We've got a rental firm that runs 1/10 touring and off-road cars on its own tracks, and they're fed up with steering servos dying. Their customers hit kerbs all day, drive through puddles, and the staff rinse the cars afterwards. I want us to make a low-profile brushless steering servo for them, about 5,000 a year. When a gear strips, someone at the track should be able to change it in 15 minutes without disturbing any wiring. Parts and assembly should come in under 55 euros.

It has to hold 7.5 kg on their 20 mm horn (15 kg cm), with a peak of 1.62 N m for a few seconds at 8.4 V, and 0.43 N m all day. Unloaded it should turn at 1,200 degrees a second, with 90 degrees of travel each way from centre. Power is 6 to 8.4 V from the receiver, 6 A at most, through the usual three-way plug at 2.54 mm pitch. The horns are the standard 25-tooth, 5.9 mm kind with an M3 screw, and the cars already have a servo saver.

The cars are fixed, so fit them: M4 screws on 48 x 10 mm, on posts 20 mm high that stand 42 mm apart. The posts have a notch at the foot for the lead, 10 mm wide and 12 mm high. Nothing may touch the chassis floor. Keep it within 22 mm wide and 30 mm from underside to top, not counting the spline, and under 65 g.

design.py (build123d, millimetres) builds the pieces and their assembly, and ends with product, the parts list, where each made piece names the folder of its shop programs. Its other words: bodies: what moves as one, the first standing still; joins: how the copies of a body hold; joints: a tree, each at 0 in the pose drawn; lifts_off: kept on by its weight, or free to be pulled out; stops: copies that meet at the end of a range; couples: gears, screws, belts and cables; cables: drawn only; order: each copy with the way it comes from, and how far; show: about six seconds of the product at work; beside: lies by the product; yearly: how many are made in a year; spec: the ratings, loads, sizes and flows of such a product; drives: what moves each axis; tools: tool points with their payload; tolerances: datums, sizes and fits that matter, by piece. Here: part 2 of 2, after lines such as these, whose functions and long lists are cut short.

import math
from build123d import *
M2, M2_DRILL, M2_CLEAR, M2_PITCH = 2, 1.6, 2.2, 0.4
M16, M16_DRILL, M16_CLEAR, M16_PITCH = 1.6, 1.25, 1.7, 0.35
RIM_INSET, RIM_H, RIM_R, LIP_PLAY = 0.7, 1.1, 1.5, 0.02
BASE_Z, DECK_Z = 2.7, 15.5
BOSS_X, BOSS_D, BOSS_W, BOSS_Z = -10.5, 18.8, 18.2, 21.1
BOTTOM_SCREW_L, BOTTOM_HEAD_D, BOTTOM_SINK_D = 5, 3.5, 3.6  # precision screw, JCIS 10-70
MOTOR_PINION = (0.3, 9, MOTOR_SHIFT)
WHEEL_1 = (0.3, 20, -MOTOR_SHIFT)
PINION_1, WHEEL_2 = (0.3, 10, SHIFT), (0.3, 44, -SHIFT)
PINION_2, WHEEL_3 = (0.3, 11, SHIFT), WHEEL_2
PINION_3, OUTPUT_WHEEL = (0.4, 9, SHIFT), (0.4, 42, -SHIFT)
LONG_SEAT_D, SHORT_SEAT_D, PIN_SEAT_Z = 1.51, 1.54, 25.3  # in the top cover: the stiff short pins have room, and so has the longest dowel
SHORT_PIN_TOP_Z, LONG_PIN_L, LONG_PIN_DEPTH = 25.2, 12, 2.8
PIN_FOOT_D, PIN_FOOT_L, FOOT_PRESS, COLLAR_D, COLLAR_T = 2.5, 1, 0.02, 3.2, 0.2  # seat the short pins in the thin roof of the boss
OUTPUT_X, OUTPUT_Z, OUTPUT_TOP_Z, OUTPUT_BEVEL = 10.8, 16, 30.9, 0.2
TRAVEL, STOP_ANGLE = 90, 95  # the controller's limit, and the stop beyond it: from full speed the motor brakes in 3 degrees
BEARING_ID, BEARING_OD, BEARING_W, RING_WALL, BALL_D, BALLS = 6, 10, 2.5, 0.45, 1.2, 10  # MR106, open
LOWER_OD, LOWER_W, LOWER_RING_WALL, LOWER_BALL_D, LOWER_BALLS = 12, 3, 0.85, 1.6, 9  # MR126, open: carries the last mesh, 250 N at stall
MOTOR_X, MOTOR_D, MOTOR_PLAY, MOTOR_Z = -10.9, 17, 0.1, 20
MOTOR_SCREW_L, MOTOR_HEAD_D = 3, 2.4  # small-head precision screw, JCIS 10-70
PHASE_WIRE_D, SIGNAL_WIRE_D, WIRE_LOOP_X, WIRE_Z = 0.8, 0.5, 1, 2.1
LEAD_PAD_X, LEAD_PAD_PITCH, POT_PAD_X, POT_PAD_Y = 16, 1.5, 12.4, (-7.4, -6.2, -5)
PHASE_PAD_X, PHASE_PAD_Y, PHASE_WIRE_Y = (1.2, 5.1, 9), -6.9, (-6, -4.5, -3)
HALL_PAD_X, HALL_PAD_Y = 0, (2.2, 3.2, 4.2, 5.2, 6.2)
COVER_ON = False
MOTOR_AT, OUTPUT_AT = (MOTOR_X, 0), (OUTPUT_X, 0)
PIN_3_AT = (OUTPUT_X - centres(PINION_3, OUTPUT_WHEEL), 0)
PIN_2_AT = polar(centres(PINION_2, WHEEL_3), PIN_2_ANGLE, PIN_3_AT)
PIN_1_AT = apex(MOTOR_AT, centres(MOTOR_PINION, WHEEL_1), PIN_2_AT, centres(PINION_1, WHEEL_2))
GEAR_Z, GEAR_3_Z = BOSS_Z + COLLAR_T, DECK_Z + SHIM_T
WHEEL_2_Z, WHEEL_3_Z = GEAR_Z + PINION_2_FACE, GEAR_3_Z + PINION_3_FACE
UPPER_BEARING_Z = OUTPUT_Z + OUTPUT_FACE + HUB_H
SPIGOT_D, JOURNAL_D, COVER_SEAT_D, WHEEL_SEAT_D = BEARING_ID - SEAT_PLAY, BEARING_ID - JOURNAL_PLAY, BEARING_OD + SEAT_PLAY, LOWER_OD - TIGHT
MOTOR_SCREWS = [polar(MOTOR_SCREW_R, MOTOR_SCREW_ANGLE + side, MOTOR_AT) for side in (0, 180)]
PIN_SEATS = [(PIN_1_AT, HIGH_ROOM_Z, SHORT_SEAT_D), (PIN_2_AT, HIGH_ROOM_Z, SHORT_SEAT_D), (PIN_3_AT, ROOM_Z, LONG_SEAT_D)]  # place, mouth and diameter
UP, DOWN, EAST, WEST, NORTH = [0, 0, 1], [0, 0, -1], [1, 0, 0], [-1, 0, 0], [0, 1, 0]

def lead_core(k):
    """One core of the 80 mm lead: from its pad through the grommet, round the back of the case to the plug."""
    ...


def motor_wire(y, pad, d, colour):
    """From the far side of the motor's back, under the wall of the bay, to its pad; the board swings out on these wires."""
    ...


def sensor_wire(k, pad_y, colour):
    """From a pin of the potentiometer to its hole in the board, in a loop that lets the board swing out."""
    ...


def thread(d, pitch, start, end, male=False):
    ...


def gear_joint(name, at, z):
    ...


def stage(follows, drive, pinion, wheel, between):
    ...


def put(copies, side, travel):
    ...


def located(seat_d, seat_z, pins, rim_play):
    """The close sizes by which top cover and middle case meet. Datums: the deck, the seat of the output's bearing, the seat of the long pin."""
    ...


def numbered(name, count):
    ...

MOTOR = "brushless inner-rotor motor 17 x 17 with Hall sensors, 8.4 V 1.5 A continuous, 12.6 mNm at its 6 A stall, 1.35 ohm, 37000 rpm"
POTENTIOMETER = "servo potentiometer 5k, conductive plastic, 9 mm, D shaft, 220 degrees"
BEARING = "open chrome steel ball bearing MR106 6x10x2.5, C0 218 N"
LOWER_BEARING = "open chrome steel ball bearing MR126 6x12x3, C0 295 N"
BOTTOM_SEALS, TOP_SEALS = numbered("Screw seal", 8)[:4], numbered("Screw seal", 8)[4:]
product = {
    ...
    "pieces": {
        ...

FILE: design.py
        "Grommet": {"folder": "grommet", "material": "rubber NBR", "finish": "black rubber"},
        "Motor stator": {"bought": MOTOR, "finish": "zinc steel", "material": "steel", "grams": 12,
                         "threads": [thread(M16, M16_PITCH, (x - MOTOR_X, y, 0), (x - MOTOR_X, y, -MOTOR_SCREW_L)) for x, y in MOTOR_SCREWS]},
        "Motor rotor": {"bought": MOTOR, "finish": "steel", "material": "steel", "grams": 3},
        "Potentiometer body": {"bought": POTENTIOMETER, "finish": "black plastic", "material": "PBT-GF30", "grams": 0.6},
        "Potentiometer shaft": {"bought": POTENTIOMETER, "finish": "brass", "material": "brass", "grams": 0.4},
        "Bearing outer ring": {"bought": BEARING, "finish": "chrome", "material": "hardened steel", "grams": 0.25},
        "Bearing inner ring": {"bought": BEARING, "finish": "chrome", "material": "hardened steel", "grams": 0.3},
        "Lower bearing outer ring": {"bought": LOWER_BEARING, "finish": "chrome", "material": "hardened steel", "grams": 0.65},
        "Lower bearing inner ring": {"bought": LOWER_BEARING, "finish": "chrome", "material": "hardened steel", "grams": 0.6},
        "Long pin": {"bought": "hardened dowel pin ISO 8734 1.5 m6 x 12", "finish": "steel", "material": "hardened steel", "grams": 0.17},
        "Thrust shim": {"bought": "PTFE thrust washer 1.6 x 2.5 x 0.2", "finish": "black plastic", "material": "PTFE"},
        "Shaft seal": {"bought": "O-ring 5.8 x 0.7 NBR", "finish": "black rubber", "material": "rubber NBR", "grams": 0.01},
        "Case seal": {"bought": "O-ring 35 x 0.6 NBR", "finish": "black rubber", "material": "rubber NBR", "grams": 0.04},
        "Screw seal": {"bought": "O-ring 2 x 0.4 NBR", "finish": "black rubber", "material": "rubber NBR"},
        "Motor screw": {"bought": "countersunk cross-recess precision screw M1.6x3", "finish": "blackened steel", "material": "steel", "grams": 0.05,
                        "threads": [thread(M16, M16_PITCH, (0, 0, (M16 - MOTOR_HEAD_D) / 2), (0, 0, -MOTOR_SCREW_L), True)]},
        "Bottom screw": {"bought": "countersunk cross-recess precision screw M2x5", "finish": "blackened steel", "material": "steel", "grams": 0.13,
                         "threads": [thread(M2, M2_PITCH, (0, 0, (M2 - BOTTOM_HEAD_D) / 2), (0, 0, -BOTTOM_SCREW_L), True)]},
        "Sensor screw": {"bought": "ISO7045 M1.6x3"},
        "Top screw": {"bought": "ISO4762 M2x12", "finish": "blackened steel"},
        "Plug": {"bought": "keyed three-way RC servo plug, 2.54 mm, gold contacts, 8.4 V 3 A continuous, 6 A peak", "finish": "black plastic", "material": "PA6", "grams": 0.6},
    },
    "bodies": {
        "frame": ["Middle case-1", "Lower bearing inner ring-1", "Bearing outer ring-1"],
        "output": ["Output gear-1", "Lower bearing outer ring-1", "Bearing inner ring-1", "Shaft seal-1", "Sensor coupling-1", "Potentiometer shaft-1"],
        "gear 3": ["Pinion 3-1", "Wheel 3-1"],
        "gear 2": ["Pinion 2-1", "Wheel 2-1"],
        "gear 1": ["Pinion 1-1", "Wheel 1-1"],
        "rotor": ["Motor rotor-1", "Motor pinion-1"],
    },
    "joins": [
        ["Motor pinion-1", "Motor rotor-1", "glue"],
        *[[f"Pinion {k}-1", f"Wheel {k}-1", "press"] for k in (1, 2, 3)],
        *[[pin, "Middle case-1", "press"] for pin in ("Short pin-1", "Short pin-2", "Long pin-1")],
        *[[part, "Output gear-1", "press"] for part in ("Lower bearing outer ring-1", "Sensor coupling-1")],
        # These two O-rings are stretched onto their seats, and are squeezed when the top cover goes on
        ["Case seal-2", "Middle case-1", "press"],
        ["Shaft seal-1", "Output gear-1", "press"],
        *[[seal, "Top cover-1", "rests"] for seal in TOP_SEALS if not COVER_ON],
        ["Potentiometer shaft-1", "Sensor coupling-1", "press"],
        ["Control board-1", "Middle case-1", "glue"],  # a bead of silicone, which peels off
        ["Insulating sheet-1", "Bottom cover-1", "glue"],  # self-adhesive
    ],
    # Open, the gears can be lifted off, gear 2 first, and run without load only: the top cover holds them down and carries the tops of their pins
    "joints": [
        {**gear_joint("output", OUTPUT_AT, OUTPUT_Z), "range": [-TRAVEL, TRAVEL]},
        gear_joint("gear 3", PIN_3_AT, WHEEL_3_Z),
        {**gear_joint("gear 2", PIN_2_AT, WHEEL_2_Z), "lifts_off": not COVER_ON},
        gear_joint("gear 1", PIN_1_AT, GEAR_Z),
        gear_joint("rotor", MOTOR_AT, MOTOR_Z),
    ],
    "stops": [{"joint": "output", "at": end, "between": ["Output gear-1", "Middle case-1"]} for end in (-STOP_ANGLE, STOP_ANGLE)],
    "couples": [
        stage("gear 3", "output", PINION_3, OUTPUT_WHEEL, ["Pinion 3-1", "Output gear-1"]),
        stage("gear 2", "gear 3", PINION_2, WHEEL_3, ["Pinion 2-1", "Wheel 3-1"]),
        stage("gear 1", "gear 2", PINION_1, WHEEL_2, ["Pinion 1-1", "Wheel 2-1"]),
        stage("rotor", "gear 1", MOTOR_PINION, WHEEL_1, ["Motor pinion-1", "Wheel 1-1"]),
    ],
    # With the cover on. Meshes and pins pass 75 %: 6 A x 2.1 mNm/A x 182.5 x 0.75 = 1.72 N m at 8.4 V, which the controller limits to the peak;
    # 1.52 at 7.4 V and 1.23 at 6 V. Unloaded, 60 degrees take 0.05 s. The case sheds the heat of 1.5 A, which gives the rated torque
    "drives": [{"joint": "output", "by": ["Motor stator-1", "Motor rotor-1"], "rated": 0.43, "peak": 1.62, "speed": 1200, "brake": False}],
    "tools": [{"on": "Output gear-1", "at": [*OUTPUT_AT, OUTPUT_TOP_Z], "payload_kg": 7.5}],
    # Rails: 6 to 8.4 V, 6 A at stall, from the receiver through the plug and the lead to J1; 3.3 V, 50 mA from the regulator U2.
    # Motor: three half bridges Q1 to Q6 (60 A parts, for 12 A in a reversal) and the shunt R13, by which U1 limits the current; three phase wires from J2.
    # Heat: the thermistor R16 beside the bridges. U1 cuts back to 1.5 A after 2 s of stall or above 80 C, and switches off at 100 C.
    # Hall sensors: 3.3 V, read by the controller U1; five wires from J3.
    # Potentiometer: 3.3 V, its wiper on the converter of U1; three wires from RV1.
    # Command: the receiver's pulse on the third core of the lead, through R14 to U1. There is no brake, fan or stop button.
    # Inside, the wires are soldered, all from the board's underside
    "cables": [
        *[lead_core(k) for k in (-1, 0, 1)],
        *[motor_wire(y, (x, PHASE_PAD_Y), PHASE_WIRE_D, colour) for x, y, colour in zip(PHASE_PAD_X, PHASE_WIRE_Y, ("blue", "yellow", "orange"))],
        *[motor_wire(y, (HALL_PAD_X, y), SIGNAL_WIRE_D, colour) for y, colour in zip(HALL_PAD_Y, ("black", "red", "white", "green", "blue"))],
        *[sensor_wire(k, y, colour) for k, y, colour in zip((-1, 0, 1), POT_PAD_Y, ("black", "yellow", "red"))],
    ],
    # The gears are greased, and every screw is set with thread locker
    "order": [
        {"put": ["Middle case-1"]},
        put(["Short pin-1", "Short pin-2", "Long pin-1"], UP, 12),
        {"group": "motor", "steps": [{"put": ["Motor stator-1", "Motor rotor-1"]}, put(["Motor pinion-1"], UP, 5)]},
        put(["@motor"], DOWN, 25),
        put(numbered("Motor screw", 2), UP, 8),
        put(["Potentiometer body-1", "Potentiometer shaft-1"], DOWN, 22),
        put(numbered("Sensor screw", 2), DOWN, 14),
        # On the bench the lead is threaded through its grommet and soldered to the board, and so are the potentiometer's long wires.
        # Board, grommet and lead go in together; then the motor's wires are soldered to the open underside
        {"group": "electrics", "steps": [{"put": ["Control board-1"]}, put(["Grommet-1"], EAST, 8), put(["Plug-1"], NORTH, 8)]},
        put(["@electrics"], DOWN, 8),
        put(["Case seal-1"], DOWN, 5),
        {"group": "bottom", "steps": [{"put": ["Bottom cover-1"]}, put(["Insulating sheet-1", *BOTTOM_SEALS], UP, 5)]},
        put(["@bottom"], DOWN, 8),
        put(numbered("Bottom screw", 4), DOWN, 8),
        {"group": "output", "steps": [{"put": ["Output gear-1"]}, put(["Sensor coupling-1"], DOWN, 8), put(["Lower bearing outer ring-1", "Lower bearing inner ring-1"], DOWN, 6)]},
        put(["@output"], UP, 12),  # the flat of the potentiometer, set to mid travel, and the stop lug both point to +x
        put(["Thrust shim-1"], UP, 12),
        *[step for k in (3, 1, 2) for step in (
            {"group": f"gear {k}", "steps": [{"put": [f"Pinion {k}-1"]}, put([f"Wheel {k}-1"], DOWN if k == 1 else UP, 4)]},
            put([f"@gear {k}"], UP, 16))],
        put(["Bearing outer ring-1", "Bearing inner ring-1"], UP, 10),  # slides on, and off again for a change of gears
        put(["Shaft seal-1"], UP, 8),
        put(["Case seal-2"], UP, 18),
        put(["Top cover-1"], UP, 18),
        put(TOP_SEALS, UP, 5),
        put(numbered("Top screw", 4), UP, 15),
    ],
    "beside": [] if COVER_ON else ["Top cover-1", *numbered("Top screw", 4)],
    "show": [{"move": {"output": angle}, "seconds": seconds} for angle, seconds in ((45, 1), (-45, 1.4), (88, 1.4), (-88, 1.6), (0, 1))],
    "tolerances": {
        "Middle case": located(SPIGOT_D, OUTPUT_Z + LOWER_W / 2, [*([*at, BOSS_Z - PIN_FOOT_L / 2] for at in (PIN_1_AT, PIN_2_AT)), [*PIN_3_AT, DECK_Z - LONG_PIN_DEPTH / 2]], 0),
        "Top cover": located(COVER_SEAT_D, UPPER_BEARING_Z + BEARING_W / 2, [[*at, (mouth + PIN_SEAT_Z) / 2] for at, mouth, _ in PIN_SEATS], LIP_PLAY),
    },
    "spec": {"grams": 52, "volts": 8.4, "mates": [["Output gear-1", "M3"]], "loads": [{"joint": "output", "newton_metres": 1.62}]},
}
